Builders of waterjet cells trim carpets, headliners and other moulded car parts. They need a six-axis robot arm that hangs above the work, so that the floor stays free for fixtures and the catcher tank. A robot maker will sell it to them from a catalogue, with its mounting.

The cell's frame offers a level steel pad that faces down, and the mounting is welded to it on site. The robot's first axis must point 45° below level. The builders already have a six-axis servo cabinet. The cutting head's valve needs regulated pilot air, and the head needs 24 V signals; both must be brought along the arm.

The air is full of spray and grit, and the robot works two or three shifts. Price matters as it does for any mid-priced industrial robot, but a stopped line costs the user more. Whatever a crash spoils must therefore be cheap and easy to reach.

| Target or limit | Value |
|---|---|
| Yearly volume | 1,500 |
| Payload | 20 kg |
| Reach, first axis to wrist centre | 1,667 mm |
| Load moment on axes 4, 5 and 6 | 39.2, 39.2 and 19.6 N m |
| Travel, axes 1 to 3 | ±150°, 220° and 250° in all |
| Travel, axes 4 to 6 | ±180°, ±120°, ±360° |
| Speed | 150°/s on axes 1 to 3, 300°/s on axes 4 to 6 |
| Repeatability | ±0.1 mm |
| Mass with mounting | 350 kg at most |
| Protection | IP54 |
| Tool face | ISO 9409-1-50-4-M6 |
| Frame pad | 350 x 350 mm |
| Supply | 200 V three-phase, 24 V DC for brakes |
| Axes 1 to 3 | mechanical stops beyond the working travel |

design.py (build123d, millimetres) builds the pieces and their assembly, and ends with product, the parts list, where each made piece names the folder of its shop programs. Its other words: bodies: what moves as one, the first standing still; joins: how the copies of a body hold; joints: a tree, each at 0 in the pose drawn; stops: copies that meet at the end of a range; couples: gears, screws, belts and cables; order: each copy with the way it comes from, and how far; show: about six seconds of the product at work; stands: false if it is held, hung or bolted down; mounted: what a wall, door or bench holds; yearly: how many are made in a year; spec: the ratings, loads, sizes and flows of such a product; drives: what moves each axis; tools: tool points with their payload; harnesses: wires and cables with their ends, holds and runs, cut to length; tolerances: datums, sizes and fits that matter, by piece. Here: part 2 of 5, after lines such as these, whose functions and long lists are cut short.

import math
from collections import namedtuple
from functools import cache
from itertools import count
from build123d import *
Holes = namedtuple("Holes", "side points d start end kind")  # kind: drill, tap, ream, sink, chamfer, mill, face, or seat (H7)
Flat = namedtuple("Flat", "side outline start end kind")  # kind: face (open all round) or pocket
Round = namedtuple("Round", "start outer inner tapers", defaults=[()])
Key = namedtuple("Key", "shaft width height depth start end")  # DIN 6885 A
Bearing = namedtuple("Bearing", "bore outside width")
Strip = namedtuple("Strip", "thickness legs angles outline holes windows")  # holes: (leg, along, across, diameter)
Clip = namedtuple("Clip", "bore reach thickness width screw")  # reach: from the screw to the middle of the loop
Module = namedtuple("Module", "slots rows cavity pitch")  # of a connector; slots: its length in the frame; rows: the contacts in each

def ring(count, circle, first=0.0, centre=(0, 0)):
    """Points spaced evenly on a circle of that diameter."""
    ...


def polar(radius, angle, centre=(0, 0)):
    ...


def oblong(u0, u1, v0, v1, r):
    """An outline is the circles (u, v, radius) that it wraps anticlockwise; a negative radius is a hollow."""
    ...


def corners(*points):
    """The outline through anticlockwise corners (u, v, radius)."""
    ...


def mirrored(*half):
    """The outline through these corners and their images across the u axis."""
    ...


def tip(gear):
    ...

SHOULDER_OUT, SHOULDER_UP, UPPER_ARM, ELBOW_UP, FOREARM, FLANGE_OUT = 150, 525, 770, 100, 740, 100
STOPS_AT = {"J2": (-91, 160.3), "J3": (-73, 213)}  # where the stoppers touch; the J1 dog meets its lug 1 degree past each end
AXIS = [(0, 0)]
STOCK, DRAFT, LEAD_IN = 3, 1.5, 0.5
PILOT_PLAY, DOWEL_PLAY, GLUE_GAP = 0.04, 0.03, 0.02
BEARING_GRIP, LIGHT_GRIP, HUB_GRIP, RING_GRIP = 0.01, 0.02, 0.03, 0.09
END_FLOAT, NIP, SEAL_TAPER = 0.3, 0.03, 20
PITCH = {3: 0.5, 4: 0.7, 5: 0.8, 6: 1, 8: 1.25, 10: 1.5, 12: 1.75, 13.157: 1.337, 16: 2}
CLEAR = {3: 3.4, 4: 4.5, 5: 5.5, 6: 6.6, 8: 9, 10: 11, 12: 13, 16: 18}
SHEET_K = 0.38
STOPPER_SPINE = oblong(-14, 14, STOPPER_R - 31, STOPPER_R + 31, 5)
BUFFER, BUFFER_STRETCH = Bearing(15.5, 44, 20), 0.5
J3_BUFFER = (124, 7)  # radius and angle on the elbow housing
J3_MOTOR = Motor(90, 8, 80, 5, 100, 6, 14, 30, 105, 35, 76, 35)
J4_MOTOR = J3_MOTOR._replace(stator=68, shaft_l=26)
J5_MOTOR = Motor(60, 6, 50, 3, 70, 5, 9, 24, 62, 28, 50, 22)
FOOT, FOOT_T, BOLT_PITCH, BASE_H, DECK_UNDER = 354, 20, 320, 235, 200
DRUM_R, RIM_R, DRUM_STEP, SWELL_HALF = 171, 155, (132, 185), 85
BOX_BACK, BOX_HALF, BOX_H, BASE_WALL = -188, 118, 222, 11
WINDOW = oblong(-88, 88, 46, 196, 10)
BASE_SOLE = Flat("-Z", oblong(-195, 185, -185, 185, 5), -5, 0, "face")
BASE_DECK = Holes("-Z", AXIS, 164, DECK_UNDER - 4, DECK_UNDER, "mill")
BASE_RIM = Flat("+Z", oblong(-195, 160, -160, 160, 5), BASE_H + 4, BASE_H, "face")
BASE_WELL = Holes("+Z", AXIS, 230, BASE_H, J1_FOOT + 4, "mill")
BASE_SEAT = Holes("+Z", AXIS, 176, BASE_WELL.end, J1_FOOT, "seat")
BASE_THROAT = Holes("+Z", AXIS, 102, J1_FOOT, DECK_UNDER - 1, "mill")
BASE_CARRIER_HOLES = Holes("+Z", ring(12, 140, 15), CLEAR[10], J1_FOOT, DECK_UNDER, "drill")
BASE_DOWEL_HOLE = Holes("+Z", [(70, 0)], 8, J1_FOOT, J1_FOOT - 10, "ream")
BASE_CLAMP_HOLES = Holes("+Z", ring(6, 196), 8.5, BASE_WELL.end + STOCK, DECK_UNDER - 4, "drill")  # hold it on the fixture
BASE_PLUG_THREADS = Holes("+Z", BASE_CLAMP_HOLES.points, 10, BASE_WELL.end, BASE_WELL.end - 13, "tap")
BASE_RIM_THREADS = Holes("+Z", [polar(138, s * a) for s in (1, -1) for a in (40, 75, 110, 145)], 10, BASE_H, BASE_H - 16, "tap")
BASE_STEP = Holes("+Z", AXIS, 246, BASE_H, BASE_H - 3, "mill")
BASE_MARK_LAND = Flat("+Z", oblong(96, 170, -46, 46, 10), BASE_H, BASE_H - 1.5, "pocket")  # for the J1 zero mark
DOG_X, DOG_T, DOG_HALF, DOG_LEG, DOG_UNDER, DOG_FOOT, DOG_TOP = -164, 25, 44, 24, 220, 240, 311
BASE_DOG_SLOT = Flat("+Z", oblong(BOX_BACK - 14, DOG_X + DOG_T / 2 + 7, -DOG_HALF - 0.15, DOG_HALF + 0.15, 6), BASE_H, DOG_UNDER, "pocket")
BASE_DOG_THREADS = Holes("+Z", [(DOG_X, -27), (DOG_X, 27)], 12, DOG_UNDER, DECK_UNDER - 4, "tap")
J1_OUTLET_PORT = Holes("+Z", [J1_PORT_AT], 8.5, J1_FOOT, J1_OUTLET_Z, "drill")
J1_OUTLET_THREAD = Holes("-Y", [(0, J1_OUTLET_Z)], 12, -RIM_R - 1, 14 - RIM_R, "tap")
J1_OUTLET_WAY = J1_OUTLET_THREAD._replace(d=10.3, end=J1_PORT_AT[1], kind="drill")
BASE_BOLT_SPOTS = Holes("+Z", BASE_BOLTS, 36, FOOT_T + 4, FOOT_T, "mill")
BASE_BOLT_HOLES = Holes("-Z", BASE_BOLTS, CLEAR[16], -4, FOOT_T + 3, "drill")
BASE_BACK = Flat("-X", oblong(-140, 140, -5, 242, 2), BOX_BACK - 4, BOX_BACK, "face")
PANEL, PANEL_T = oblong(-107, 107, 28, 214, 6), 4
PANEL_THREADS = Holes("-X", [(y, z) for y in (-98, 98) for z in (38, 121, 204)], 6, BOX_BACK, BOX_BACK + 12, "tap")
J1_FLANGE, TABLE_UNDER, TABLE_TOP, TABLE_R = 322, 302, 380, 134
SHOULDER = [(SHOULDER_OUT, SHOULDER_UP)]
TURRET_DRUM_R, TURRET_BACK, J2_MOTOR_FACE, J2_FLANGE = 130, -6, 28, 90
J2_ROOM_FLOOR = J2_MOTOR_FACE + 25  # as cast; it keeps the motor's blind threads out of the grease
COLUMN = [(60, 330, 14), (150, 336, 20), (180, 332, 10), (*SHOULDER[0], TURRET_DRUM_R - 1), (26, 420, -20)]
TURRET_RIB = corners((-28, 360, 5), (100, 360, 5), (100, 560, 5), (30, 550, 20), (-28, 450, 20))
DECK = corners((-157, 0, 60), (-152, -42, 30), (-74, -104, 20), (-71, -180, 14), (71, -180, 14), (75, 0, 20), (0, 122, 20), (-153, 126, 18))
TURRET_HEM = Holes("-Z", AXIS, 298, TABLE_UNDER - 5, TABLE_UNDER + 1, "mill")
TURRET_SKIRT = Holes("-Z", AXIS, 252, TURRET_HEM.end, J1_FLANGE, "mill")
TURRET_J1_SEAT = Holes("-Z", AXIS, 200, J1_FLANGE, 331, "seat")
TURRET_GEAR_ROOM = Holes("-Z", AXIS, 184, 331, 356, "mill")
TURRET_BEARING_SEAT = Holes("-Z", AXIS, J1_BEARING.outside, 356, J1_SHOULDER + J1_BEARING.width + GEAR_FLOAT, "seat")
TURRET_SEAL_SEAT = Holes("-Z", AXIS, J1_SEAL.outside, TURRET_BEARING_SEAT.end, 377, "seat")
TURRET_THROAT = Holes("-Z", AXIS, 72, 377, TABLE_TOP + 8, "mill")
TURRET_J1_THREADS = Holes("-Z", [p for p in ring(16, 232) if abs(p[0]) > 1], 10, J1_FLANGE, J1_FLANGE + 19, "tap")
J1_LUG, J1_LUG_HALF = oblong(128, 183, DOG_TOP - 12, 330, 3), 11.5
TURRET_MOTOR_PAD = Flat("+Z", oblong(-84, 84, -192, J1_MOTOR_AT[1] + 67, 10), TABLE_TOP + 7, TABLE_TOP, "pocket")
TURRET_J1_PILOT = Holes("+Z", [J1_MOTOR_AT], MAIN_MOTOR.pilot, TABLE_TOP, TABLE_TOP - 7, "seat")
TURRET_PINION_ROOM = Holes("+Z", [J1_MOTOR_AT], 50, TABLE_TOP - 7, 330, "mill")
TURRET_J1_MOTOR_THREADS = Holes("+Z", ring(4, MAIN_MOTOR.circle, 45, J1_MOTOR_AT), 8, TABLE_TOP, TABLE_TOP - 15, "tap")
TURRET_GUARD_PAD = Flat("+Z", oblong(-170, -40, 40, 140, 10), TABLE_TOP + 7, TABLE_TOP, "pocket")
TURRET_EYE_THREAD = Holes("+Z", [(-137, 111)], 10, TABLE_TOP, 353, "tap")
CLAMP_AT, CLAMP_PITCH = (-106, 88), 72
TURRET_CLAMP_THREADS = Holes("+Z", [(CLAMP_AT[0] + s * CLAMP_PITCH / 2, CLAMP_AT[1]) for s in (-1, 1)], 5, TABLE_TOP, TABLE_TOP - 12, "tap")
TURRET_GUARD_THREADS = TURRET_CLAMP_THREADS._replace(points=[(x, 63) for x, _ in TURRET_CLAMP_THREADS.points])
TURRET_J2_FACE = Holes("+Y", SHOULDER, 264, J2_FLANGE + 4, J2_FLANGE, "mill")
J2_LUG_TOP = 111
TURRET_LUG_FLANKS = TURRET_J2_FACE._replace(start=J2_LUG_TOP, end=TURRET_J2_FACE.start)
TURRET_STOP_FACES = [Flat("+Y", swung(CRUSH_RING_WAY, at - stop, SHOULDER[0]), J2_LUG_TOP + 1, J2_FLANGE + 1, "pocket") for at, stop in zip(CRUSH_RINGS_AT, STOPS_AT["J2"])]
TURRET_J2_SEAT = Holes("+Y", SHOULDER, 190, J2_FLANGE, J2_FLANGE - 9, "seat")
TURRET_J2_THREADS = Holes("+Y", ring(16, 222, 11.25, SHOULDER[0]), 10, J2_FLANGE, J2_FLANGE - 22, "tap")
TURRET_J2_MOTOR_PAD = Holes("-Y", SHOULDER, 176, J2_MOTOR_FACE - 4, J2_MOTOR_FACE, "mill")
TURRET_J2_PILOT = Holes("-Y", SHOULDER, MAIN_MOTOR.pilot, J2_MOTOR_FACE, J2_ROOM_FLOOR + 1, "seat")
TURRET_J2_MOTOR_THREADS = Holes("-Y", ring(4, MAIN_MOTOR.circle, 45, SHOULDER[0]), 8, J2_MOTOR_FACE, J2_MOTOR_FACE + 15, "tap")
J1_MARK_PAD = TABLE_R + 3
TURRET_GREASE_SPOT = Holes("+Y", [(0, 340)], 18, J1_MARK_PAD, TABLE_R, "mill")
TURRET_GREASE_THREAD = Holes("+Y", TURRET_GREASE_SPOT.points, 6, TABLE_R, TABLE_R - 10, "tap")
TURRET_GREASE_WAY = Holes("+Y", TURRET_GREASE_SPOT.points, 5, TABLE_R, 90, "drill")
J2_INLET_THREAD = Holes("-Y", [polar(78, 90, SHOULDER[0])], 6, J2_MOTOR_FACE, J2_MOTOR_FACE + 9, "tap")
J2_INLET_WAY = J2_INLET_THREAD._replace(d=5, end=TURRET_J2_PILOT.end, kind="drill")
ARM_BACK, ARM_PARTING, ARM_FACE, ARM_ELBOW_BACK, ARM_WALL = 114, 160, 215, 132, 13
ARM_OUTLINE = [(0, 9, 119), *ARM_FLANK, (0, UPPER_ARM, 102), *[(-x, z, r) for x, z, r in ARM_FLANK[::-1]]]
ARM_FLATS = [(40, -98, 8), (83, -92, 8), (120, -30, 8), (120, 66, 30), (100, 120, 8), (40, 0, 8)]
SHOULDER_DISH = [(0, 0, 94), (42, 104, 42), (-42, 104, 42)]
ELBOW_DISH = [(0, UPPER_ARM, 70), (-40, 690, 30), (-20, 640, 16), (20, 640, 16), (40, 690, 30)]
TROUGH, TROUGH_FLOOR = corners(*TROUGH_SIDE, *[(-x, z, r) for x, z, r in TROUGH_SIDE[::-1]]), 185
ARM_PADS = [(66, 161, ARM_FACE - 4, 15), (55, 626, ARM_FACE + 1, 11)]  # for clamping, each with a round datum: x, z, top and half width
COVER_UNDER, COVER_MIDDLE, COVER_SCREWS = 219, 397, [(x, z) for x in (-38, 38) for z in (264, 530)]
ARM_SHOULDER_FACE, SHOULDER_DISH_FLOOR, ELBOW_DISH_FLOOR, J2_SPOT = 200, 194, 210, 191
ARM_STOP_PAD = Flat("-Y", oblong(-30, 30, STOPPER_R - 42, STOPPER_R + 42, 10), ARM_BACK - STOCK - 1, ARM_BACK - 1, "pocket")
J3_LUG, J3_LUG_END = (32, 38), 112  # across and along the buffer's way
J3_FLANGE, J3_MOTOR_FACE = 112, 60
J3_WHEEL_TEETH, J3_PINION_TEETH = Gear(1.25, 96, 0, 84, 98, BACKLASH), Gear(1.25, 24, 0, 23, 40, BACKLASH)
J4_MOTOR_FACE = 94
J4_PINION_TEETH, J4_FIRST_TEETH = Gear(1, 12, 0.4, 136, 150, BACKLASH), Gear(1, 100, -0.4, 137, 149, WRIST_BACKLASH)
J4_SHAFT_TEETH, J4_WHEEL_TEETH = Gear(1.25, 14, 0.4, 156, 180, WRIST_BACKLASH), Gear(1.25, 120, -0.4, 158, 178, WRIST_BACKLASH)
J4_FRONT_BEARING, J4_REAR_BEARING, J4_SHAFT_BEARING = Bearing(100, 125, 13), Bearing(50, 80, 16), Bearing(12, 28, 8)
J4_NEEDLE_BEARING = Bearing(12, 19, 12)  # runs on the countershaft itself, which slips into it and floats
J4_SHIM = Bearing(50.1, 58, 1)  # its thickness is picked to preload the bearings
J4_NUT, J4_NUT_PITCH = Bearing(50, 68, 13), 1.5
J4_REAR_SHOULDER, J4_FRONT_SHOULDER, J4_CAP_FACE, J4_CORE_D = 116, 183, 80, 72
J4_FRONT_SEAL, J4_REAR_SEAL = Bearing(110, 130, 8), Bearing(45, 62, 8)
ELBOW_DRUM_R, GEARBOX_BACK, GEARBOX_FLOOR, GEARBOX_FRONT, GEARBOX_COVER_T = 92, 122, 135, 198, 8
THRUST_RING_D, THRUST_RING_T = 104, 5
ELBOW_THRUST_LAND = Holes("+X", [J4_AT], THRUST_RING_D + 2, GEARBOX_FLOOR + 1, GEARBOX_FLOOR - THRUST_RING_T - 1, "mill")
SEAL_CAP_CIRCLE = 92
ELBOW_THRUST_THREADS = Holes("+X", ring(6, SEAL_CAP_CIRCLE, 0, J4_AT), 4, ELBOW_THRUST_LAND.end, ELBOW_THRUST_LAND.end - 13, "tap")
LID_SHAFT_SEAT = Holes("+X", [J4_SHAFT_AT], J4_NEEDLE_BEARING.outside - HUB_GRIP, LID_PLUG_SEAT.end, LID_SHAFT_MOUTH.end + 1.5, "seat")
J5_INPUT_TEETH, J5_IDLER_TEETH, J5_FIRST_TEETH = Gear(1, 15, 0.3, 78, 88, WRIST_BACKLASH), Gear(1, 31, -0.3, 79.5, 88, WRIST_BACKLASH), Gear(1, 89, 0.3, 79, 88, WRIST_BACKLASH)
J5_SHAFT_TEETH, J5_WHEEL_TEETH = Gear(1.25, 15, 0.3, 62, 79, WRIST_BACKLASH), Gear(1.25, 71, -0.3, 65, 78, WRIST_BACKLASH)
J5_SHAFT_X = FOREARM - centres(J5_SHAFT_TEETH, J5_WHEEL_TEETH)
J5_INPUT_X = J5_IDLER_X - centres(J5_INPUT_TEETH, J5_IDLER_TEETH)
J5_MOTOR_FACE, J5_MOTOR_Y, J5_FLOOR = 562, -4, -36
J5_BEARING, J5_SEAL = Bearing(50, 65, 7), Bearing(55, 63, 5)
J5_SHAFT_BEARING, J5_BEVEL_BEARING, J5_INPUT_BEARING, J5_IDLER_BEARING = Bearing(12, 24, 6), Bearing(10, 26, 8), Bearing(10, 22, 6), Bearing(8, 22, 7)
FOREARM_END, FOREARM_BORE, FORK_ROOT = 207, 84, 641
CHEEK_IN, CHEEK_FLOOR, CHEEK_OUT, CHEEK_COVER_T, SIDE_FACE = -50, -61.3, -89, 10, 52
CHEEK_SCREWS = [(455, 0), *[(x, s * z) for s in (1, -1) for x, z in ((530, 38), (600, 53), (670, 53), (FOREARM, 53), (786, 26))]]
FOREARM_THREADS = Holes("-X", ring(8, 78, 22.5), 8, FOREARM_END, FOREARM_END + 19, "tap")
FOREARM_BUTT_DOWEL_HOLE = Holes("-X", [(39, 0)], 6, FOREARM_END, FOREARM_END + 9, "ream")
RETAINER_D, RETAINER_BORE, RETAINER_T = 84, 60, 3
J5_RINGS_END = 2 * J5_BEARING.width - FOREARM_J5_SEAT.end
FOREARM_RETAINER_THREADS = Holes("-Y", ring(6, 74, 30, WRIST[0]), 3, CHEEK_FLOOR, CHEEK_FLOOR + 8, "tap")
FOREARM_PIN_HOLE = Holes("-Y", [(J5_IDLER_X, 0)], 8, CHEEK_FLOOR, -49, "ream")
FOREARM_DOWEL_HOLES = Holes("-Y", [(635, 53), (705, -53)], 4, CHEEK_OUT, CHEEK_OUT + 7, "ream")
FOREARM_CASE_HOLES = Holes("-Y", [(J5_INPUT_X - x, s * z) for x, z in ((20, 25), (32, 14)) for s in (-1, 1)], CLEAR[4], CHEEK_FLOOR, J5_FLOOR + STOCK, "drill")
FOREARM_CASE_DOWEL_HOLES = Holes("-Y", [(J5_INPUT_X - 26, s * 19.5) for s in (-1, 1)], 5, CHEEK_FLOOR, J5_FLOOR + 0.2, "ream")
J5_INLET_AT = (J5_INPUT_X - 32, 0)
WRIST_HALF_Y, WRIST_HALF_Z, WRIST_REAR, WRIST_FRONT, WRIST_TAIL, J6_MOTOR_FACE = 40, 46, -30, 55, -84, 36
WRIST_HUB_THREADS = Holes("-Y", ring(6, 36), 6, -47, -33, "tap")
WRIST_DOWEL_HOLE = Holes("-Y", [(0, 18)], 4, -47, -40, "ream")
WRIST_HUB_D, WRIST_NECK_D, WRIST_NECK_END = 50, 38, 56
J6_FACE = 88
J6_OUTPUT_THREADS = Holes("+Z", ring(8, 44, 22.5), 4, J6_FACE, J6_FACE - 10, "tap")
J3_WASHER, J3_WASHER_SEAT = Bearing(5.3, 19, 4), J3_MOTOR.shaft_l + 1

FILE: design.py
J3_PINION = Round(8, [(26, J3_PINION_TEETH.start), (tip(J3_PINION_TEETH), J3_PINION_TEETH.end)], [(J3_MOTOR.shaft, J3_WASHER_SEAT), (20, J3_PINION_TEETH.end)])
J4_PINION = Round(J4_MOTOR_FACE + 8, [(24, 124), (10, J4_PINION_TEETH.start), (tip(J4_PINION_TEETH), J4_PINION_TEETH.end)], [(J4_MOTOR.shaft + GLUE_GAP, 121), (0, J4_PINION_TEETH.end)])
J4_PINION_THREAD = Holes("+X", [(0, 112)], 5, 12, 5, "tap")
J4_SHAFT = Round(127, [(J4_SHAFT_BEARING.bore + BEARING_GRIP, GEARBOX_FLOOR), (15 + HUB_GRIP, J4_SHAFT_TEETH.start), (tip(J4_SHAFT_TEETH), J4_SHAFT_TEETH.end), (J4_NEEDLE_BEARING.bore - BEARING_GRIP, LID_SHAFT_SEAT.end + J4_NEEDLE_BEARING.width)], [])
J4_SHAFT_KEY = Key(15, 5, 5, 3, 138, 154)
J4_FIRST = Round(J4_FIRST_TEETH.start, [(tip(J4_FIRST_TEETH), J4_FIRST_TEETH.end), (28, J4_SHAFT_TEETH.start)], [(15, J4_SHAFT_TEETH.start)])
J4_WHEEL = Round(J4_WHEEL_TEETH.start, [(tip(J4_WHEEL_TEETH), J4_WHEEL_TEETH.end)], [(60, J4_WHEEL_TEETH.end)])
J4_THREAD, J4_COLLAR = (86, 97), J4_FRONT_SHOULDER + J4_FRONT_BEARING.width
J4_SPINDLE = Round(71, [(J4_REAR_SEAL.bore, J4_THREAD[0]), (J4_NUT.bore - PILOT_PLAY, J4_THREAD[1]), (47.7, J4_THREAD[1] + 4), (J4_REAR_BEARING.bore - BEARING_GRIP, J4_REAR_SHOULDER + J4_SHIM.width),
                        (58, 157), (60 + LIGHT_GRIP, J4_WHEEL_TEETH.end), (J4_FRONT_BEARING.bore + HUB_GRIP, J4_COLLAR), (106, J4_COLLAR + 0.5), (J4_FRONT_SEAL.bore, FOREARM_END),
                        (60 - PILOT_PLAY, FOREARM_END + 5)], [(36, FOREARM_END + 5)], [(71, 1.75), (FOREARM_END, 1.75)])
THRUST_RING_FACE = ELBOW_THRUST_LAND.end + THRUST_RING_T
THRUST_RING = Round(J4_REAR_SHOULDER, [(J4_REAR_BEARING.outside - 0.2, ELBOW_THRUST_LAND.end), (THRUST_RING_D, THRUST_RING_FACE)], [(J4_CORE_D, THRUST_RING_FACE)])
THRUST_RING_HOLES = Holes("+Z", [(y, z - ELBOW_UP) for y, z in ELBOW_THRUST_THREADS.points], CLEAR[4], THRUST_RING_FACE, ELBOW_THRUST_LAND.end, "drill")
THRUST_RING_SINKS = THRUST_RING_HOLES._replace(d=9, kind="sink")
SEAL_CAP_BACK, GROMMET_D, GROMMET_FOOT = 72, 66, 63
SEAL_CAP_END = J4_REAR_SHOULDER - J4_REAR_BEARING.width + NIP
SEAL_CAP = Round(SEAL_CAP_BACK - 2, [(GROMMET_D - PILOT_PLAY, SEAL_CAP_BACK), (104, J4_CAP_FACE), (J4_REAR_BEARING.outside - PILOT_PLAY, SEAL_CAP_END)],
                 [(52, 85 - J4_REAR_SEAL.width), (J4_REAR_SEAL.outside, 85), (J4_CORE_D, SEAL_CAP_END)])
SEAL_CAP_SPOTS = Holes("-Z", ring(4, SEAL_CAP_CIRCLE, 45), 8, SEAL_CAP_BACK, SEAL_CAP_BACK + 4.5, "mill")
SEAL_CAP_HOLES = Holes("-Z", SEAL_CAP_SPOTS.points, CLEAR[4], SEAL_CAP_SPOTS.end, J4_CAP_FACE, "drill")
SEAL_CAP_THREADS = Holes("-Z", ring(4, 85), 4, SEAL_CAP_BACK, J4_CAP_FACE, "tap")
# The junction box shuts in the backs of the four sockets for the wrist, and their leads until they enter the spindle.
JUNCTION_END, JUNCTION_WALL = 16, 4
JUNCTION_BOX = Round(JUNCTION_END, [(72, SEAL_CAP_BACK - JUNCTION_WALL), (96, SEAL_CAP_BACK)], [(0, JUNCTION_END + JUNCTION_WALL), (62, GROMMET_FOOT), (GROMMET_D, SEAL_CAP_BACK)])
JUNCTION_SOCKET_HOLES = Holes("+Z", ring(4, 37, 45), 14.5, JUNCTION_END + JUNCTION_WALL, JUNCTION_END, "drill")
JUNCTION_HOLES = Holes("+Z", SEAL_CAP_THREADS.points, CLEAR[4], SEAL_CAP_BACK, SEAL_CAP_BACK - JUNCTION_WALL, "drill")
GROMMET = Round(GROMMET_FOOT, [(GROMMET_D + 0.6, SEAL_CAP.start)], [(7, GROMMET_FOOT + 4), (44, SEAL_CAP.start)])
J4_SPINDLE_HOLES = Holes("+Z", FOREARM_THREADS.points, CLEAR[8], FOREARM_END, J4_WHEEL_TEETH.end, "drill")
J4_SPINDLE_DOWEL_HOLE = FOREARM_BUTT_DOWEL_HOLE._replace(side="+Z", end=FOREARM_END - 8)
J4_WHEEL_HOLES = Holes("-Z", FOREARM_THREADS.points, CLEAR[8], J4_WHEEL_TEETH.start, J4_WHEEL_TEETH.end, "drill")
J5_INPUT = Round(21, [(J5_BEVEL_BEARING.bore + BEARING_GRIP, 48), (12.8, J5_INPUT_TEETH.start), (tip(J5_INPUT_TEETH), J5_INPUT_TEETH.end), (12.8, 89), (J5_INPUT_BEARING.bore + BEARING_GRIP, 95)], [])
J5_INPUT_KEY = Key(10, 3, 3, 1.8, 24, 38)
J5_IDLER = Round(J5_IDLER_TEETH.start, [(tip(J5_IDLER_TEETH), J5_IDLER_TEETH.end)], [(J5_IDLER_BEARING.outside - BEARING_GRIP, 86.5), (19, J5_IDLER_TEETH.end)])
IDLER_SPACER = Bearing(8.1, 12, 2.5)
BEVEL_SHIM, PINION_SHIM = Bearing(10.1, 14, 0.5), Bearing(9.1, 15, 0.5)  # picked to set the contact and the backlash of the bevel pair
THRUST_SHIM = BEVEL_SHIM._replace(width=END_FLOAT)  # picked to bring the input bearing up to the cheek cover, which takes the bevel wheel's thrust
J5_PIN = Round(50, [(8 + HUB_GRIP, -CHEEK_FLOOR), (11, J5_IDLER.start), (J5_IDLER_BEARING.bore - BEARING_GRIP, 88.5), (6 - PILOT_PLAY, 94)], [])
# The countershaft's inner bearing lies under the output wheel and goes in before it, so that journal slides in and is bonded.
J5_SHAFT = Round(55, [(J5_SHAFT_BEARING.bore - BEARING_GRIP, 61), (15, J5_SHAFT_TEETH.start), (tip(J5_SHAFT_TEETH), J5_SHAFT_TEETH.end), (15 + HUB_GRIP, 89), (J5_SHAFT_BEARING.bore + BEARING_GRIP, 95)], [])
J5_SHAFT_KEY = Key(15, 5, 5, 3, 80, 88)
J5_FIRST = Round(J5_FIRST_TEETH.start, [(tip(J5_FIRST_TEETH), J5_FIRST_TEETH.end)], [(15, J5_FIRST_TEETH.end)])
J5_SHIM = Bearing(50.1, 54.5, 0.5)  # picked so that the wheel nips the inner rings as it seats on the hub, which closes the pair's preload
J5_SHOULDER = J5_RINGS_END + J5_SHIM.width - NIP
J5_WHEEL = Round(43.5, [(20 - PILOT_PLAY, 47), (J5_BEARING.bore + BEARING_GRIP, J5_SHOULDER), (56, J5_WHEEL_TEETH.start), (tip(J5_WHEEL_TEETH), J5_WHEEL_TEETH.end)], [])
J5_SLEEVE = Round(WRIST_HALF_Y, [(J5_SEAL.bore, 47)], [(WRIST_HUB_D - RING_GRIP, 47)])  # the seal runs on it, and its end clamps the inner rings
J5_WHEEL_SPOTS = Holes("+Z", WRIST_HUB_THREADS.points, 11, J5_WHEEL_TEETH.end, 71, "mill")
J5_WHEEL_HOLES = Holes("+Z", WRIST_HUB_THREADS.points, CLEAR[6], 71, 47, "drill")
J5_WHEEL_DOWEL_HOLE = Holes("-Z", WRIST_DOWEL_HOLE.points, 4, 47, 53, "ream")
MOTOR_KEYS = {24: Key(24, 8, 7, 4, 11, 33), 14: Key(14, 5, 5, 3, 10, 28), 9: Key(9, 3, 3, 1.8, 7, 15)}
RETAINER_HOLES = Holes("+Z", [(x - FOREARM, z) for x, z in FOREARM_RETAINER_THREADS.points], CLEAR[3], RETAINER_T, 0, "drill")
RETAINER_SINKS = RETAINER_HOLES._replace(d=6.8, kind="sink")

# ---- Bevel case and cheek cover
BEVEL_CASE = mirrored((J5_MOTOR_FACE, -31, 1), (613, -31, 10), (633, -14, 10))
BEVEL_CASE_TOP = 27
CASE_ROOM = Holes("-Y", [(J5_INPUT_X, 0)], 54, J5_FLOOR, 10, "mill")
CASE_THREADS = Holes("-Y", FOREARM_CASE_HOLES.points, 4, J5_FLOOR, J5_FLOOR + 12, "tap")
CASE_DOWEL_HOLES = FOREARM_CASE_DOWEL_HOLES._replace(start=J5_FLOOR, end=J5_FLOOR + 6)
CASE_GREASE_WAY = Holes("-Y", [J5_INLET_AT], 5, J5_FLOOR, J5_MOTOR_Y - 10, "drill")
CASE_PILOT = Holes("-X", [(J5_MOTOR_Y, 0)], J5_MOTOR.pilot, J5_MOTOR_FACE, J5_MOTOR_FACE + 4, "seat")
CASE_THROAT = Holes("-X", CASE_PILOT.points, 25, J5_MOTOR_FACE + 4, J5_MOTOR_FACE + 20, "mill")
CASE_MOTOR_THREADS = Holes("-X", ring(4, J5_MOTOR.circle, 45, CASE_PILOT.points[0]), 5, J5_MOTOR_FACE, J5_MOTOR_FACE + 12, "tap")
CHEEK_TOP = CHEEK_OUT - CHEEK_COVER_T
PLATE_SEATS = [Holes("+Y", [(x, 0)], b.outside, CHEEK_OUT, CHEEK_OUT - b.width - END_FLOAT, "seat") for x, b in ((J5_INPUT_X, J5_INPUT_BEARING), (J5_SHAFT_X, J5_SHAFT_BEARING))]
PLATE_RELIEFS = [seat._replace(d=seat.d - 5, start=seat.end, end=seat.end - 1, kind="mill") for seat in PLATE_SEATS]
PLATE_PIN_HOLE = Holes("+Y", FOREARM_PIN_HOLE.points, 6, CHEEK_OUT, CHEEK_OUT - 5.5, "ream")
PLATE_DOWEL_HOLES = Holes("+Y", FOREARM_DOWEL_HOLES.points, 4, CHEEK_OUT, CHEEK_OUT - 5.5, "ream")
PLATE_SCREW_HOLES = Holes("+Y", CHEEK_SCREWS, CLEAR[4], CHEEK_OUT, CHEEK_TOP, "drill")
PLATE_SCREW_SPOTS = Holes("-Y", CHEEK_SCREWS, 7.6, CHEEK_TOP, CHEEK_TOP + 4, "mill")
PLATE_GREASE_THREADS = Holes("-Y", [J5_INLET_AT, (765, 0)], 6, CHEEK_TOP, CHEEK_OUT, "tap")

# ---- Tool flange to ISO 9409-1-50-4-M6, and the adapter disc for the cutting head
TOOL_FLANGE = Round(J6_FACE - 3, [(24 - PILOT_PLAY, J6_FACE), (63, FLANGE_OUT)], [(0, FLANGE_OUT - 6), (31.5, FLANGE_OUT)])
FLANGE_SPOTS = Holes("+Z", J6_OUTPUT_THREADS.points, 8, FLANGE_OUT, FLANGE_OUT - 4.5, "mill")
FLANGE_HOLES = Holes("+Z", J6_OUTPUT_THREADS.points, CLEAR[4], FLANGE_SPOTS.end, J6_FACE, "drill")
FLANGE_THREADS = Holes("+Z", ring(4, 50, 45), 6, FLANGE_OUT, J6_FACE, "tap")
FLANGE_PIN_HOLE = Holes("+Z", [(25, 0)], 6, FLANGE_OUT, FLANGE_OUT - 7, "ream")
SPLASH_RING = Round(93, [(88, FLANGE_OUT - 0.5)], [(63 - RING_GRIP, FLANGE_OUT - 0.5)])
ADAPTER_FACE = FLANGE_OUT + 10
ADAPTER = Round(FLANGE_OUT - 4, [(31.5 - PILOT_PLAY, FLANGE_OUT), (96, ADAPTER_FACE)], [])
ADAPTER_SPOTS = Holes("+Z", FLANGE_THREADS.points, 11, ADAPTER_FACE, ADAPTER_FACE - 6.5, "mill")
ADAPTER_HOLES = Holes("+Z", FLANGE_THREADS.points, CLEAR[6], ADAPTER_SPOTS.end, FLANGE_OUT, "drill")
ADAPTER_PIN_HOLES = Holes("+Z", FLANGE_PIN_HOLE.points + AXIS, 6, ADAPTER_FACE, ADAPTER.start, "ream")  # both pins come off with the disc
ADAPTER_THREADS = Holes("+Z", ring(4, 82), 6, ADAPTER_FACE, FLANGE_OUT, "tap")

# ---- Sheet metal; an outline's corners are (leg, along, across, radius)
COVER_HALF = [(0, 0, -38, 2), (0, 10, -50, 2), (2, 50, -50, 2), (2, 60, -38, 2)]

HARNESS_COVER = Strip(2, (60, 298, 60), (15, 15), COVER_HALF + [(k, u, -v, r) for k, u, v, r in COVER_HALF[::-1]],
                      [(1, z - COVER_MIDDLE + 149, x, CLEAR[8]) for x, z in COVER_SCREWS] + [(k, u, s * CLAMP_PITCH / 2, CLEAR[5]) for k, u in ((0, 17), (2, 43)) for s in (-1, 1)], [])
LINER, LINER_BORE = (32, 18, 31), 20  # slit rubber block in each clamp: across, along and high
CLAMP = Strip(2, (24, LINER[2] - 6, LINER[0] - 4, LINER[2] - 6, 24), (90, -90, -90, 90), [(0, 0, -8, 2), (4, 24, -8, 2), (4, 24, 8, 2), (0, 0, 8, 2)], [(0, 8, 0, CLEAR[5]), (4, 16, 0, CLEAR[5])], [])
GUARD_EDGE, GUARD_STAY_Z = 97, 525  # the edge clears the collar of a DIN 580 M10 eye bolt
GUARD = Strip(3, (46, 188), (90,), [(0, 0, -152, 3), (0, 0, -44, 3), (1, 188, -44, 5), (1, 188, -92, 5), (1, 66, -152, 10)],
              [(0, GUARD_EDGE - y, x, CLEAR[5]) for x, y in TURRET_CLAMP_THREADS.points + TURRET_GUARD_THREADS.points + [(-53, 80)]] + [(1, GUARD_STAY_Z - TABLE_TOP - 6, x, CLEAR[5]) for x in (-82, -68)],
              [[(0, 35, -130, 4), (0, 35, -82, 4), (1, 60, -82, 4), (1, 60, -130, 4)]])
# Rubber-lined P-clips grip the harness where its twist ends: in the base and on the turret for J1, and behind the elbow for J3
J1_CLIP, J3_CLIP, LEAD_CLIP = Clip(24, 26, 3, 20, 5), Clip(20, 23, 3, 20, 5), Clip(5, 10, 1.5, 10, 4)
STAY_FOOT = [(0, 8, 0, CLEAR[5]), (0, 22, 0, CLEAR[5])]
STAY = Strip(3, (34, 50), (90,), [(0, 0, -14, 3), (1, 50, -14, 3), (1, 50, 14, 3), (0, 0, 14, 3)], STAY_FOOT + [(1, 24, 0, CLEAR[5])], [])
LONG_STAY = Strip(3, (17, 119), (90,), [(0, 0, -15, 3), (1, 119, -15, 3), (1, 119, 20, 3), (0, 0, 20, 3)], [(0, 8, -7, CLEAR[5]), (0, 8, 7, CLEAR[5]), (1, 107, 9, CLEAR[5])], [])
ELBOW_STAY = Strip(3, (34, 155), (90,), [(0, 0, -33, 3), (1, 155, -33, 3), (1, 155, 8, 3), (0, 0, 8, 3)], STAY_FOOT + [(1, 144, -J3_CLIP.reach, CLEAR[5])], [])
PLUG_BRACKET = Strip(3, (34, 50), (90,), [(0, 0, -13, 3), (1, 50, -13, 3), (1, 50, 13, 3), (0, 0, 13, 3)], STAY_FOOT + [(1, 37, 0, 14.5)], [])  # turns the tool socket toward the wrist

# ---- Connector panel
PANEL_FACE = BOX_BACK - PANEL_T
SOCKETS = [(36, 72), (36, 150)]  # power and pulse coders, size 10B
GLANDS = [(32, 40), (25, 32)]  # thread and height
SOCKET_CUTOUT, SOCKET_H, HOOD_H = (66, 35), 28, 66
SOCKET_SCREWS = [(u, v) for u in (-41.5, 41.5) for v in (-16, 16)]
# Each socket holds a Han-Modular frame of size 10B with three slots, and each hood holds its mate
FRAME, SOCKET_THROAT = oblong(-32, 32, -17, 17, 3), oblong(-26, 26, -15.5, 15.5, 3)
FRAME_TOP, FRAME_T, FRAME_PLAY, FRAME_SLOTS = SOCKET_H + 1, 3, 0.4, 3
SLOT_L, MODULE_W, MODULE_GAP, MODULE_BACK, MODULE_H = 14.65, 30, 0.1, -2, 34
MOTOR_MODULE, BRAKE_MODULE, SIGNAL_MODULE = Module(2, (5, 5, 5, 5), 5, 5.8), Module(1, (6, 5, 6), 3.8, 4.6), Module(1, (8, 9, 8), 2.4, 3.2)
INSERTS = {"power": [MOTOR_MODULE, BRAKE_MODULE], "signal": [SIGNAL_MODULE] * FRAME_SLOTS}
INSERT_THREADS = Holes("+Z", [(u, v) for u in (-28.5, 28.5) for v in (-13.5, 13.5)], 3, FRAME_TOP - FRAME_T, FRAME_TOP - FRAME_T - 7, "tap")
BATTERY_AT, BATTERY_BOX, BATTERY_SCREWS = (-52, 156), 58, [(u, v) for u in (-22, 22) for v in (-34, 34)]
BATTERY_FLANGE_T, BATTERY_LID_T, CELL_TOP = 3, 3, 15  # the cells stand out into the lid, where fingers can grip them
BATTERY_LID_THREADS = Holes("+Z", [(0, -35), (0, 35)], 4, CELL_TOP, CELL_TOP - 8, "tap")
CELL_D, CELL_L = 26, 50  # IEC R14
AIR_AT, EARTH_AT, PANEL_STAY_AT = (-40, 72), (76, 37), (-37, 116)
PANEL_SOCKET_THREADS = Holes("-X", [(y + u, z + v) for y, z in SOCKETS for u, v in SOCKET_SCREWS], 4, PANEL_FACE, BOX_BACK, "tap")
PANEL_BATTERY_THREADS = PANEL_SOCKET_THREADS._replace(points=[(BATTERY_AT[0] + u, BATTERY_AT[1] + v) for u, v in BATTERY_SCREWS])
PANEL_STAY_HOLES = [(PANEL_STAY_AT[0] + across, PANEL_STAY_AT[1] - along) for _, along, across, _ in LONG_STAY.holes[:2]]
BASE_EARTH_THREAD = PANEL_THREADS._replace(points=[EARTH_AT])  # masked in painting, with the seat of its terminal

# ---- Service plate at the elbow: air regulator, tool socket and cable stay
SERVICE_T = 5
SERVICE_FACE = J3_MOTOR_FACE - SERVICE_T
SERVICE_PLATE = corners((-62, -12, 4), (-30, -12, 4), (-30, 42, 10), (38, 42, 4), (38, 112, 4), (-26, 150, 20), (-26, 234, 4), (-62, 234, 4), (-62, 160, 10), (-108, 118, 6), (-108, 100, 6), (-62, 56, 10))
ELBOW_SERVICE_PAD = Flat("-Y", oblong(-84, 42, -24, 112, 10), J3_MOTOR_FACE - 4, J3_MOTOR_FACE, "pocket")
REGULATOR_AT = (-84, 214)
SERVICE_TIE_AT = (-68, 69)  # the branch to the wrist is tied to the bridge between a slot and the edge
GAUGE_PORT = Holes("+Y", [(-4, 19)], 13.157, 28, 18, "mill")  # ISO 228 G1/4
ELBOW_STAY_AT, PLUG_BRACKET_AT = (-64, 0), (-58, 172)  # where their feet start
ELBOW_SERVICE_THREADS = Holes("-Y", [polar(u, 0, ELBOW_STAY_AT) for _, u, _, _ in STAY_FOOT] + [(-14, 56), (28, 72)], 5, J3_MOTOR_FACE, J3_MOTOR_FACE + 13, "tap")
SERVICE_BRACKET_THREADS = Holes("-Y", [polar(u, 0, PLUG_BRACKET_AT) for _, u, _, _ in STAY_FOOT], 5, SERVICE_FACE, J3_MOTOR_FACE, "tap")
SERVICE_REGULATOR_THREADS = Holes("-Y", [(REGULATOR_AT[0] + 42, REGULATOR_AT[1] + v) for v in (-12, 12)], 5, SERVICE_FACE, J3_MOTOR_FACE, "tap")


# ---- Modelling aids
SKETCH_PLANE = {"X": Plane.YZ, "Y": Plane.XZ, "Z": Plane.XY}
FROM_BASE = (Align.CENTER, Align.CENTER, Align.MIN)


def way(side):
    return Vector(*[float(side[0] + "1") * (side[1] == name) for name in "XYZ"])


def spot(side, point, level):
    """The point at that level along the side's axis."""
    place = list(point[:2])
    place.insert("XYZ".index(side[-1]), level)
    return Vector(*place)


def belt(circles, inset=0.0):
    """Lines and arcs round the circles of an outline: (start, middle or None, end)."""
    circles = [(Vector(u, v), r - inset) for u, v, r in circles]
    normals = []
    for (a, ra), (b, rb) in zip(circles, circles[1:] + circles[:1]):
        normals.append(math.atan2((b - a).Y, (b - a).X) - math.acos((ra - rb) / (b - a).length))
    rim = lambda k, angle: circles[k][0] + Vector(math.cos(angle), math.sin(angle)) * circles[k][1]
    parts = []
    for k, (_, r) in enumerate(circles):
        turn = math.copysign((math.copysign(1, r) * (normals[k] - normals[k - 1])) % math.tau, r)
        parts.append((rim(k, normals[k - 1]), rim(k, normals[k - 1] + turn / 2), rim(k, normals[k])))
        parts.append((rim(k, normals[k]), None, rim((k + 1) % len(circles), normals[k])))
    return parts


def sketch(outline, axis="Z", level=0.0, inset=0.0):
    with BuildSketch(mode=Mode.PRIVATE) as drawn:
        with BuildLine():
            for start, middle, end in belt(outline, inset):
                Line(start, end) if middle is None else ThreePointArc(start, middle, end)
        make_face()
    return Pos(spot(axis, (0, 0), level)) * (SKETCH_PLANE[axis] * drawn.sketch.face())


def block(axis, outline, start, end, draft=0.0, edge=0.0, inset=0.0):
    """An outline extruded along an axis, drafted toward its end, whose edge is rounded."""
    along = spot(axis, (0, 0), end - start).normalized()
    face = sketch(outline, axis, start, inset)
    with BuildPart(mode=Mode.PRIVATE) as part:
        extrude(face if face.normal_at().dot(along) > 0 else -face, abs(end - start), taper=draft)
        if edge:
            fillet(part.faces().sort_by(Axis((0, 0, 0), along))[-1].edges(), edge)
    return part.part


def spun(axis, point, profile):
    """A profile of (radius, level) or (radius, level, corner radius) revolved about a line along the axis."""
    with BuildPart(mode=Mode.PRIVATE) as part:
        with BuildSketch(Plane.XZ) as section:
            Polygon(*[p[:2] for p in profile], align=None)
            for p in profile:
                if len(p) == 3:
                    fillet(section.vertices().sort_by_distance((p[0], p[1], 0))[0], p[2])
        revolve(axis=Axis.Z)
    return Plane(spot(axis, point, 0), z_dir=way("+" + axis)).location * Rot(0, 0, 17) * part.part


def boss(axis, point, d, start, end, draft=DRAFT, edge=0.0):
    r = d / 2 - abs(end - start) * math.tan(math.radians(draft))
    return spun(axis, point, [(0, start), (d / 2, start), (r, end, edge) if edge else (r, end), (0, end)])


def wedge(axis, pull, low, high, draft=DRAFT, reach=900):
    """All that lies between two levels of an axis, drafted both ways from the parting across the pull."""
    third = next(name for name in "XYZ" if name not in (axis, pull))
    span = min(reach, (high - low) / 2.2 / math.tan(math.radians(draft)))
    lean = span * math.tan(math.radians(draft))
    section = [(low, 0), (low + lean, -span), (high - lean, -span), (high, 0), (high - lean, span), (low + lean, span)]
    points = [way("+" + axis) * a + way("+" + pull) * p - way("+" + third) * reach for a, p in section]
    return Solid.extrude(Face(Wire.make_polygon(points)), way("+" + third) * 2 * reach)


def drill_point(d):
    return d / 2 / math.tan(math.radians(59))


def drilled(holes):
    """Diameter and depth of the drill that makes these holes, or goes before their tap or reamer."""
    depth = abs(holes.end - holes.start)
    if holes.kind == "tap":
        return round(holes.d - PITCH[holes.d] + 0.001, 1), depth + 3 * PITCH[holes.d]
    return (round(holes.d) - (0.2 if holes.d <= 13 else 0.5), depth + 1.5) if holes.kind == "ream" else (holes.d, depth + 0.5)


def cutter(holes):
    """The room that one hole takes, below z = 0."""
    r, depth = holes.d / 2, abs(holes.end - holes.start)
    core, deep = drilled(holes)
    point = [(core / 2, -deep), (0, -deep - drill_point(core))]
    profile = {
        "mill": [(r, 0), (r, -depth), (0, -depth)],
        "face": [(r, 0), (r, -depth), (0, -depth)],
        "seat": [(r + LEAD_IN, 0), (r, -LEAD_IN), (r, -depth), (0, -depth)],
        "sink": [(r, 0), (0, -r)],
        "chamfer": [(r + LEAD_IN, 0), (r - LEAD_IN, -2 * LEAD_IN), (0, -2 * LEAD_IN)],
        "drill": [(r, 0), *point],
    }.get(holes.kind, [(r, 0), (r, -depth), (core / 2, -depth), *point])
    return spun("Z", (0, 0), [(0, 0), *profile])


def mouths(holes, level=None, side=None):
    """A place for each hole, with z pointing out of it."""
    level = holes.start if level is None else level
    return [Plane(spot(holes.side, p, level), z_dir=way(side or holes.side)).location for p in holes.points]


def machine(*features):
    """Cuts faces, pockets and holes from the part that is being built."""
    for feature in features:
        if isinstance(feature, Flat):
            add(block(feature.side[1], feature.outline, feature.start, feature.end), mode=Mode.SUBTRACT)
        else:
            room = cutter(feature)
            add([place * room for place in mouths(feature)], mode=Mode.SUBTRACT)


def blend(part, radius):
    """Fillets the inside corners that the last feature has made."""
    fillet([edge for edge in part.edges(Select.NEW) if edge.is_interior], radius)


def tube_section(x, half_y, half_z, fullness):
    """A section across x between a circle (fullness 2) and a rounded square."""
    points = []
    for k in range(48):
        c, s = math.cos(k * math.tau / 48), math.sin(k * math.tau / 48)
        r = (abs(c) ** fullness + abs(s) ** fullness) ** (-1 / fullness)
        lean = math.tan(math.radians(DRAFT)) * min(1, fullness - 2) * abs(half_z * r * s)
        points.append(Vector(x, (half_y - lean) * r * c, half_z * r * s))
    return Face(Wire([Edge.make_spline(points[12:] + points[:12], periodic=True, parameters=list(range(49)))]))


def tube_sections(rows, count=24):
    """Sections at even steps, eased from each row to the next."""
    sections = []
    for k in range(count + 1):
        x = rows[0][0] + (rows[-1][0] - rows[0][0]) * k / count
        near = [min(max(x + dx, rows[0][0]), rows[-1][0]) for dx in range(-20, 21, 5)]
        spans = [next((a, b, (u - a[0]) / (b[0] - a[0])) for a, b in zip(rows, rows[1:]) if u <= b[0]) for u in near]
        sections.append(tube_section(x, *[sum(a[i] + (b[i] - a[i]) * t for a, b, t in spans) / len(spans) for i in (1, 2, 3)]))
    return sections


def axial(side, point=(0, 0), level=0.0, turn=0.0):
    """A place whose z points along the side."""
    return Plane(spot(side, point, level), way("+Y" if side[1] == "X" else "+X"), way(side)).location * Rot(0, 0, turn)


def flank(start, steps, outward, tapers=()):
    """The points (radius, level) along the outside (1) or the bore (-1) of a turned piece, its corners broken."""
    points, cones = [], {level: (drop, drop / math.tan(math.radians(SEAL_TAPER))) for level, drop in tapers}
    for k, (d, end) in enumerate(steps):
        rises = [outward * (d - steps[j][0]) / 2 if 0 <= j < len(steps) else 9 for j in (k - 1, k + 1)]
        first, last = [cones.get(level, (LEAD_IN, LEAD_IN)) if rise > 0.9 and end - start > 1.4 and d > 0 else (0, 0) for rise, level in zip(rises, (start, end))]
        points += [(d / 2 - outward * first[0], start), (d / 2, start + first[1]), (d / 2, end - last[1]), (d / 2 - outward * last[0], end)]
        start = end
    return list(dict.fromkeys(points))


def turned(shape):
    bore = flank(shape.start, shape.inner or [(0, shape.outer[-1][1])], -1)
    return spun("Z", (0, 0), flank(shape.start, shape.outer, 1, shape.tapers) + bore[::-1])


def tooth_flank(module, teeth, shift, backlash):
    """(radius, half angle of the tooth) at the root and at three points of an involute of 20 degrees."""
    pressure, pitch = math.radians(20), module * teeth / 2
    base, root, top = pitch * math.cos(pressure), pitch - module * (1.25 - shift), pitch + module * (1 + shift)
    involute = lambda r: math.tan(math.acos(min(1, base / r))) - math.acos(min(1, base / r))
    half = (module * (math.pi / 2 + 2 * shift * math.tan(pressure)) - backlash) / 2 / pitch + involute(pitch)
    foot = max(base, root)
    return [(r, half - involute(r)) for r in (root, foot, (foot + top) / 2, top)]


def cut_teeth(gear):
    """Cuts the gaps of a spur gear from the part that is being built; a tooth stands on x."""
    root, foot, middle, top = tooth_flank(gear.module, gear.teeth, gear.shift, gear.backlash)
    step, undercut = 360 / gear.teeth, foot[0] > root[0] + 0.05
    points = [root] + [foot] * undercut + [middle, (top[0] + 0.05, top[1])]
    rising, falling = [[Vector(*polar(r, sign * math.degrees(half)), gear.start) for r, half in points] for sign in (-1, 1)]
    tooth = [Edge.make_three_point_arc(*rising[-3:]), Edge.make_line(rising[-1], falling[-1]), Edge.make_three_point_arc(*falling[:-4:-1])]
    if undercut:
        tooth = [Edge.make_line(*rising[:2]), *tooth, Edge.make_line(*falling[1::-1])]
    tooth.append(Edge.make_line(falling[0], rising[0].rotate(Axis.Z, step)))
    outline = Wire([edge.rotate(Axis.Z, k * step) for k in range(gear.teeth) for edge in tooth])
    gaps = Face(Wire.make_circle(top[0] + 2, Plane.XY.offset(gear.start)), [outline])
    extrude(gaps, gear.end - gear.start, dir=(0, 0, 1), clean=False, mode=Mode.SUBTRACT)


def keyway_top(key):
    return key.shaft / 2 + key.height - key.depth + 0.2


def cut_keyway(key, start, end):
    with Locations((keyway_top(key) / 2, 0, start)):
        Box(keyway_top(key), key.width, end - start, align=FROM_BASE, mode=Mode.SUBTRACT)


def key_seat(key):
    return Flat("+X", [(0, z, key.width / 2) for z in (key.start + key.width / 2, key.end - key.width / 2)], key.shaft / 2 + 0.5, key.shaft / 2 - key.depth, "pocket")


def meshed(place, teeth, mate, mate_teeth, alike=1):
    """Turns a gear at its place until its teeth lie in the gaps of its mate; alike is -1 if their axes point opposite ways."""
    bearing = lambda a, b: math.degrees(math.atan2((a.inverse() * b).position.Y, (a.inverse() * b).position.X))
    return place * Rot(0, 0, (bearing(place, mate) - (180 - alike * bearing(mate, place) * mate_teeth) / teeth) % (360 / teeth))


def bend_allowance(strip, k):
    return math.radians(abs(strip.angles[k])) * strip.thickness * (1 + SHEET_K)


def unrolled(strip, leg, along):
    return along + sum(strip.legs[k] + bend_allowance(strip, k) for k in range(leg))


def leg_place(strip, leg):
    """Where a leg of a folded strip starts; bends have an inside radius of one thickness."""
    place = Location()
    for length, angle in zip(strip.legs[:leg], strip.angles):
        centre = strip.thickness * (2 if angle > 0 else -1)
        place *= Pos(length, 0, centre) * Rot(0, -angle, 0) * Pos(0, 0, -centre)
    return place


def blank(strip):
    def shape(points):
        points = [(unrolled(strip, leg, along), across, r) for leg, along, across, r in points]
        anticlockwise = sum(a[0] * b[1] - a[1] * b[0] for a, b in zip(points, points[1:] + points[:1])) > 0
        return sketch(corners(*points[:: 1 if anticlockwise else -1]))

    with BuildSketch() as flat:
        add(shape(strip.outline))
        for window in strip.windows:
            add(shape(window), mode=Mode.SUBTRACT)
        for leg, along, across, d in strip.holes:
            with Locations((unrolled(strip, leg, along), across)):
                Circle(d / 2, mode=Mode.SUBTRACT)
    return flat.sketch.face()


def folded(strip):
    flat = Solid.extrude(blank(strip), (0, 0, strip.thickness))
    with BuildPart(mode=Mode.PRIVATE) as part:
        for k, length in enumerate(strip.legs):
            leg = (Pos(-unrolled(strip, k, 0), 0, 0) * flat) & Solid.make_box(length, 800, 10, Plane((0, -400, -1)))
            add(leg_place(strip, k) * leg)
            if k < len(strip.angles):
                up = strip.angles[k] > 0
                hinge = Axis((length, 0, strip.thickness * (2 if up else -1)), (0, -1 if up else 1, 0))
                add([leg_place(strip, k) * Solid.revolve(face, abs(strip.angles[k]), hinge) for face in leg.faces().group_by(Axis.X)[-1]])
    return part.part


# ---- Castings: the skin as moulded, the room that the core leaves, then the machining
@cache
def base_skin():
    half, top = FOOT / 2, BASE_H + STOCK
    with BuildPart() as skin:
        add(spun("Z", (0, 0), [(0, -4), (300, -4), (300, FOOT_T + 2), (DRUM_R - 1, FOOT_T + 2, 20), (RIM_R + 1.5, DRUM_STEP[1], 200), (RIM_R, top), (0, top)]))
        add(block("Z", oblong(BOX_BACK - 29, 0, -BOX_HALF - 3, BOX_HALF + 3, 24), 0, BOX_H, DRAFT, 14))
        blend(skin, 15)
        swell = spun("Z", (0, 0), [(0, 0), (DRUM_R + 2, 0), (DRUM_R - 1.5, DRUM_STEP[0] + 4, 40), (RIM_R - 3, DRUM_STEP[1] + 10), (0, DRUM_STEP[1] + 10)])
        add(swell & block("Z", oblong(-SWELL_HALF, SWELL_HALF, -200, 200, 10), 0, top, 2))  # raised panel on each side, round the lifting pockets
        for side in (1, -1):  # step in each upper edge of the cable box
            step = block("Z", oblong(BOX_BACK + 18, -100, *sorted((side * (BOX_HALF - 20), side * 150)), 9), top, BOX_H - 17, 4, 4)
            add(step - boss("Z", (0, 0), 2 * RIM_R + 16, BOX_H - 20, top + 1, 5), mode=Mode.SUBTRACT)
        plan = oblong(-half, half, -half + 2, half - 2, 14), oblong(BOX_BACK - 12, 0, -BOX_HALF - 20, BOX_HALF + 20, 8)
        add(block("Z", plan[0], -4, top + 1, 1.1) + block("Z", plan[1], -4, top + 1, 1.1), mode=Mode.INTERSECT)
        for x in (-150, 150):  # datum pads on the foot's edges
            add(block("Z", oblong(x - 14, x + 14, -half - 3, half + 3, 4), -4, FOOT_T - 2, 3, 2))
        add(block("Z", oblong(-88, 88, -half - 1, half + 1, 4), -4, FOOT_T - 2, 3, 2))
        add(block("X", oblong(-150, 150, -10, 240, 1), BOX_BACK - STOCK, BOX_BACK - 20), mode=Mode.SUBTRACT)
        add(block("Z", mirrored((BOX_BACK + 8, -DOG_HALF - 14, 30), (-112, -100, 5)), BOX_H - 20, top, 3))  # the rim widens round the stop dog
        for side in (1, -1):  # lifting pockets, a rib between them
            for end in (1, -1):
                mouth = [(end * x, side * y, 7) for x, y in ((11, 140), (56, 140), (80, 160), (80, 185), (13, 185))][:: end * side]
                add(block("Z", corners(*mouth), DRUM_STEP[0] + 2, DRUM_STEP[1] + 10, -3) - boss("Z", (0, 0), 2 * RIM_R + 6, DRUM_STEP[0], top, 1.1), mode=Mode.SUBTRACT)
        add(boss("Z", (0, 0), BASE_WELL.d - 6, top, BASE_WELL.end + STOCK, 5, 3), mode=Mode.SUBTRACT)
    return skin.part


@cache
def base_room():
    inner, ceiling = DRUM_R - BASE_WALL, DECK_UNDER - STOCK
    with BuildPart() as room:
        add(spun("Z", (0, 0), [(0, -4), (inner + 1, -4), (RIM_R - BASE_WALL, ceiling, 16), (47, ceiling), (46, BASE_H), (0, BASE_H)]))
        add(block("Z", oblong(BOX_BACK + 13, -80, 12 - BOX_HALF, BOX_HALF - 12, 14), 30, ceiling - 0.5, DRAFT, 6))
        add(block("X", WINDOW, BOX_BACK - 12, BOX_BACK + 30))
    return room.part


def make_base():
    with BuildPart() as base:
        add(base_skin())
        add(base_room(), mode=Mode.SUBTRACT)
        machine(BASE_SOLE, BASE_DECK, BASE_BOLT_HOLES, BASE_CLAMP_HOLES)
        machine(BASE_RIM, BASE_WELL, BASE_SEAT, BASE_THROAT, BASE_BOLT_SPOTS, BASE_CARRIER_HOLES, BASE_DOWEL_HOLE, BASE_RIM_THREADS, BASE_PLUG_THREADS)
        machine(BASE_STEP, BASE_MARK_LAND, BASE_DOG_SLOT, BASE_DOG_THREADS)
        machine(BASE_BACK, PANEL_THREADS, BASE_EARTH_THREAD, J1_OUTLET_PORT, J1_OUTLET_THREAD, J1_OUTLET_WAY)
    return base.part


@cache
def turret_skin():
    with BuildPart() as skin:
        add(boss("Z", (0, 0), 2 * TABLE_R, TABLE_UNDER - 5, TABLE_TOP + 10, 0))
        add(block("Z", DECK, 340, TABLE_TOP + 10) & wedge("Z", "Y", 352, 500, 1.1))
        add(block("Y", oblong(-36, 36, 318, 372, 14), -60, -146, 2, 6))  # wall round the J1 pinion
        blend(skin, 5)
        add(wedge("Z", "Y", TABLE_UNDER - 3.5, TABLE_TOP + 6.5, 1.1), mode=Mode.INTERSECT)
        add(block("Y", COLUMN, 0, J2_FLANGE - 3, DRAFT, 6))
        add(block("Y", COLUMN, 0, TURRET_BACK, DRAFT, 4))
        add(boss("Y", SHOULDER[0], 2 * TURRET_DRUM_R, 0, J2_FLANGE + STOCK))
        add(block("Y", TURRET_RIB, 46, J2_FLANGE - 5, DRAFT, 3))
        add(block("Y", oblong(-29, 5, 366, 419, 6), 46, 121, DRAFT, 3))  # pad for the transport fixture
        add(block("Y", oblong(-25, 44, 440, 476, 6), 46, J2_LUG_TOP, DRAFT, 2))  # lugs that stop J2, behind and in front
        add(block("Y", oblong(106, 150, 342, 392, 6), 46, J2_LUG_TOP, DRAFT, 2))
        add(block("Y", corners((164, 406, 4), (184, 364, 4), (229, 388, 3), (208, 422, 3)), 0, J2_FLANGE - 6, 1.1, 0.5))  # web under the drum
        add(block("Y", oblong(110, 184, 318, 356, 8), 0, -40, DRAFT, 4))  # root of the J1 lug
        add([block("Y", J1_LUG, 0, side * J1_LUG_HALF, DRAFT, 1) for side in (1, -1)])  # lug that meets the stop dog
        add(block("Y", oblong(-6, 72, 350, 424, 26), 80, 112, 30, 5))  # haunch from the table to the wall
        add(block("Y", oblong(-42, 42, 309, 352, 4), 110, J1_MARK_PAD, 2, 1.5))  # pad for the J1 zero mark and the nipple
        add(block("Y", corners((205, 385, 3), (226, 374, 3), (238, 398, 3), (215, 410, 3)), 0, J2_FLANGE - 8, DRAFT))  # pad for the J2 zero mark
    return skin.part


@cache
def turret_rooms():
    """The J1 gear room, the J2 motor well with its gear room, and the pocket in the column."""
    j1 = spun("Z", (0, 0), [(0, 296), (122, 296), (122, 319), (89, 319), (88, 353, 4), (33, 353), (33, 390), (0, 390)])
    j2 = spun("Y", SHOULDER[0], [(0, -10), (110, -10), (106, J2_MOTOR_FACE - STOCK, 10), (52, J2_MOTOR_FACE - STOCK), (52, J2_ROOM_FLOOR), (90, J2_ROOM_FLOOR, 8), (92, 96), (0, 96)])
    return j1, j2 + block("Y", oblong(85, 180, 360, 430, 14), 8, 44, 0, 5)


def make_turret():
    with BuildPart() as turret:
        add(turret_skin())
        add(turret_rooms(), mode=Mode.SUBTRACT)
        machine(TURRET_LUG_FLANKS, *TURRET_STOP_FACES, TURRET_J2_FACE, TURRET_J2_SEAT, TURRET_J2_THREADS)
        machine(TURRET_GREASE_SPOT, TURRET_GREASE_THREAD, TURRET_GREASE_WAY, J2_INLET_THREAD, J2_INLET_WAY)
        machine(TURRET_J2_MOTOR_PAD, TURRET_J2_PILOT, TURRET_J2_MOTOR_THREADS)
        machine(TURRET_HEM, TURRET_SKIRT, TURRET_J1_SEAT, TURRET_GEAR_ROOM, TURRET_BEARING_SEAT, TURRET_SEAL_SEAT, TURRET_THROAT)
        machine(TURRET_J1_THREADS)
        machine(TURRET_MOTOR_PAD, TURRET_J1_PILOT, TURRET_PINION_ROOM, TURRET_J1_MOTOR_THREADS)
        machine(TURRET_GUARD_PAD, TURRET_EYE_THREAD, TURRET_CLAMP_THREADS, TURRET_GUARD_THREADS)
    return turret.part

@cache
def arm_skin():
    with BuildPart() as skin:
        add(block("Y", ARM_OUTLINE, ARM_PARTING, ARM_FACE + 5, 12))
        crown = corners((150, -130, 2), (ARM_SHOULDER_FACE, -130, 2), (ARM_SHOULDER_FACE, 70, 200), (ARM_FACE, 235, 200), (ARM_FACE, 900, 2), (150, 900, 2))
        add(block("X", crown, -130, 130), mode=Mode.INTERSECT)
        fillet([e for e in skin.edges() if e.bounding_box().min.Y > ARM_SHOULDER_FACE - 1 and e.bounding_box().size.Z > 0.01], 8)
        add(block("Y", corners((104, -52, 3), (130, -52, 3), (130, 8, 3), (108, 8, 3)), ARM_PARTING + 9, ARM_FACE, -3), mode=Mode.SUBTRACT)  # ledge for the zero mark
        add(block("Y", ARM_OUTLINE, ARM_PARTING, ARM_BACK, 4, 5))
        for side in (1, -1):  # flats round the shoulder
            flats = corners(*[(side * x, z, r) for x, z, r in ARM_FLATS[::side]])
            add(block("Y", flats, ARM_PARTING + 3, ARM_BACK + 1, 1.1, 3))
        relief = corners((ARM_BACK - 8, 550, 5), (ARM_ELBOW_BACK, 670, 60), (ARM_ELBOW_BACK, 900, 5), (90, 900, 5), (90, 550, 5))
        add(block("X", relief, -130, 130), mode=Mode.SUBTRACT)
        add(block("Y", SHOULDER_DISH, ARM_FACE + 1, SHOULDER_DISH_FLOOR, 14, 3), mode=Mode.SUBTRACT)
        add(block("Y", ELBOW_DISH, ARM_FACE + 1, ELBOW_DISH_FLOOR, 40, 3), mode=Mode.SUBTRACT)
        add(block("Y", TROUGH, ARM_FACE + 1, TROUGH_FLOOR, 4, 5), mode=Mode.SUBTRACT)
        add([boss("Y", p, 19, ARM_FACE - 1, COVER_UNDER + STOCK, 5) for p in COVER_SCREWS])
        for x, z, y, half in ARM_PADS:
            add([block("Y", oblong(s * x - half, s * x + half, z - 14, z + 14, 5), y - 8, y, 15) for s in (1, -1)])
            add([boss("Y", (s * x, z), 13, y - 1, y + 0.7, 20) for s in (1, -1)])
        add(block("Y", STOPPER_SPINE, ARM_BACK + 1, ARM_STOP_PAD.start, 5, inset=-5))  # pad for the stopper
        for angle, ahead in zip(STOPS_AT["J3"], (-1, 1)):  # lugs that stop J3
            near = BUFFER.outside / 2 - 0.5
            lug = oblong(J3_BUFFER[0] - J3_LUG[0] / 2, J3_BUFFER[0] + J3_LUG[0] / 2, *sorted((ahead * near, ahead * (near + J3_LUG[1]))), 4)
            add(Pos(0, 0, UPPER_ARM) * Rot(0, -angle - J3_BUFFER[1], 0) * block("Y", lug, ARM_ELBOW_BACK + 4, J3_LUG_END, DRAFT, 2))
    return skin.part
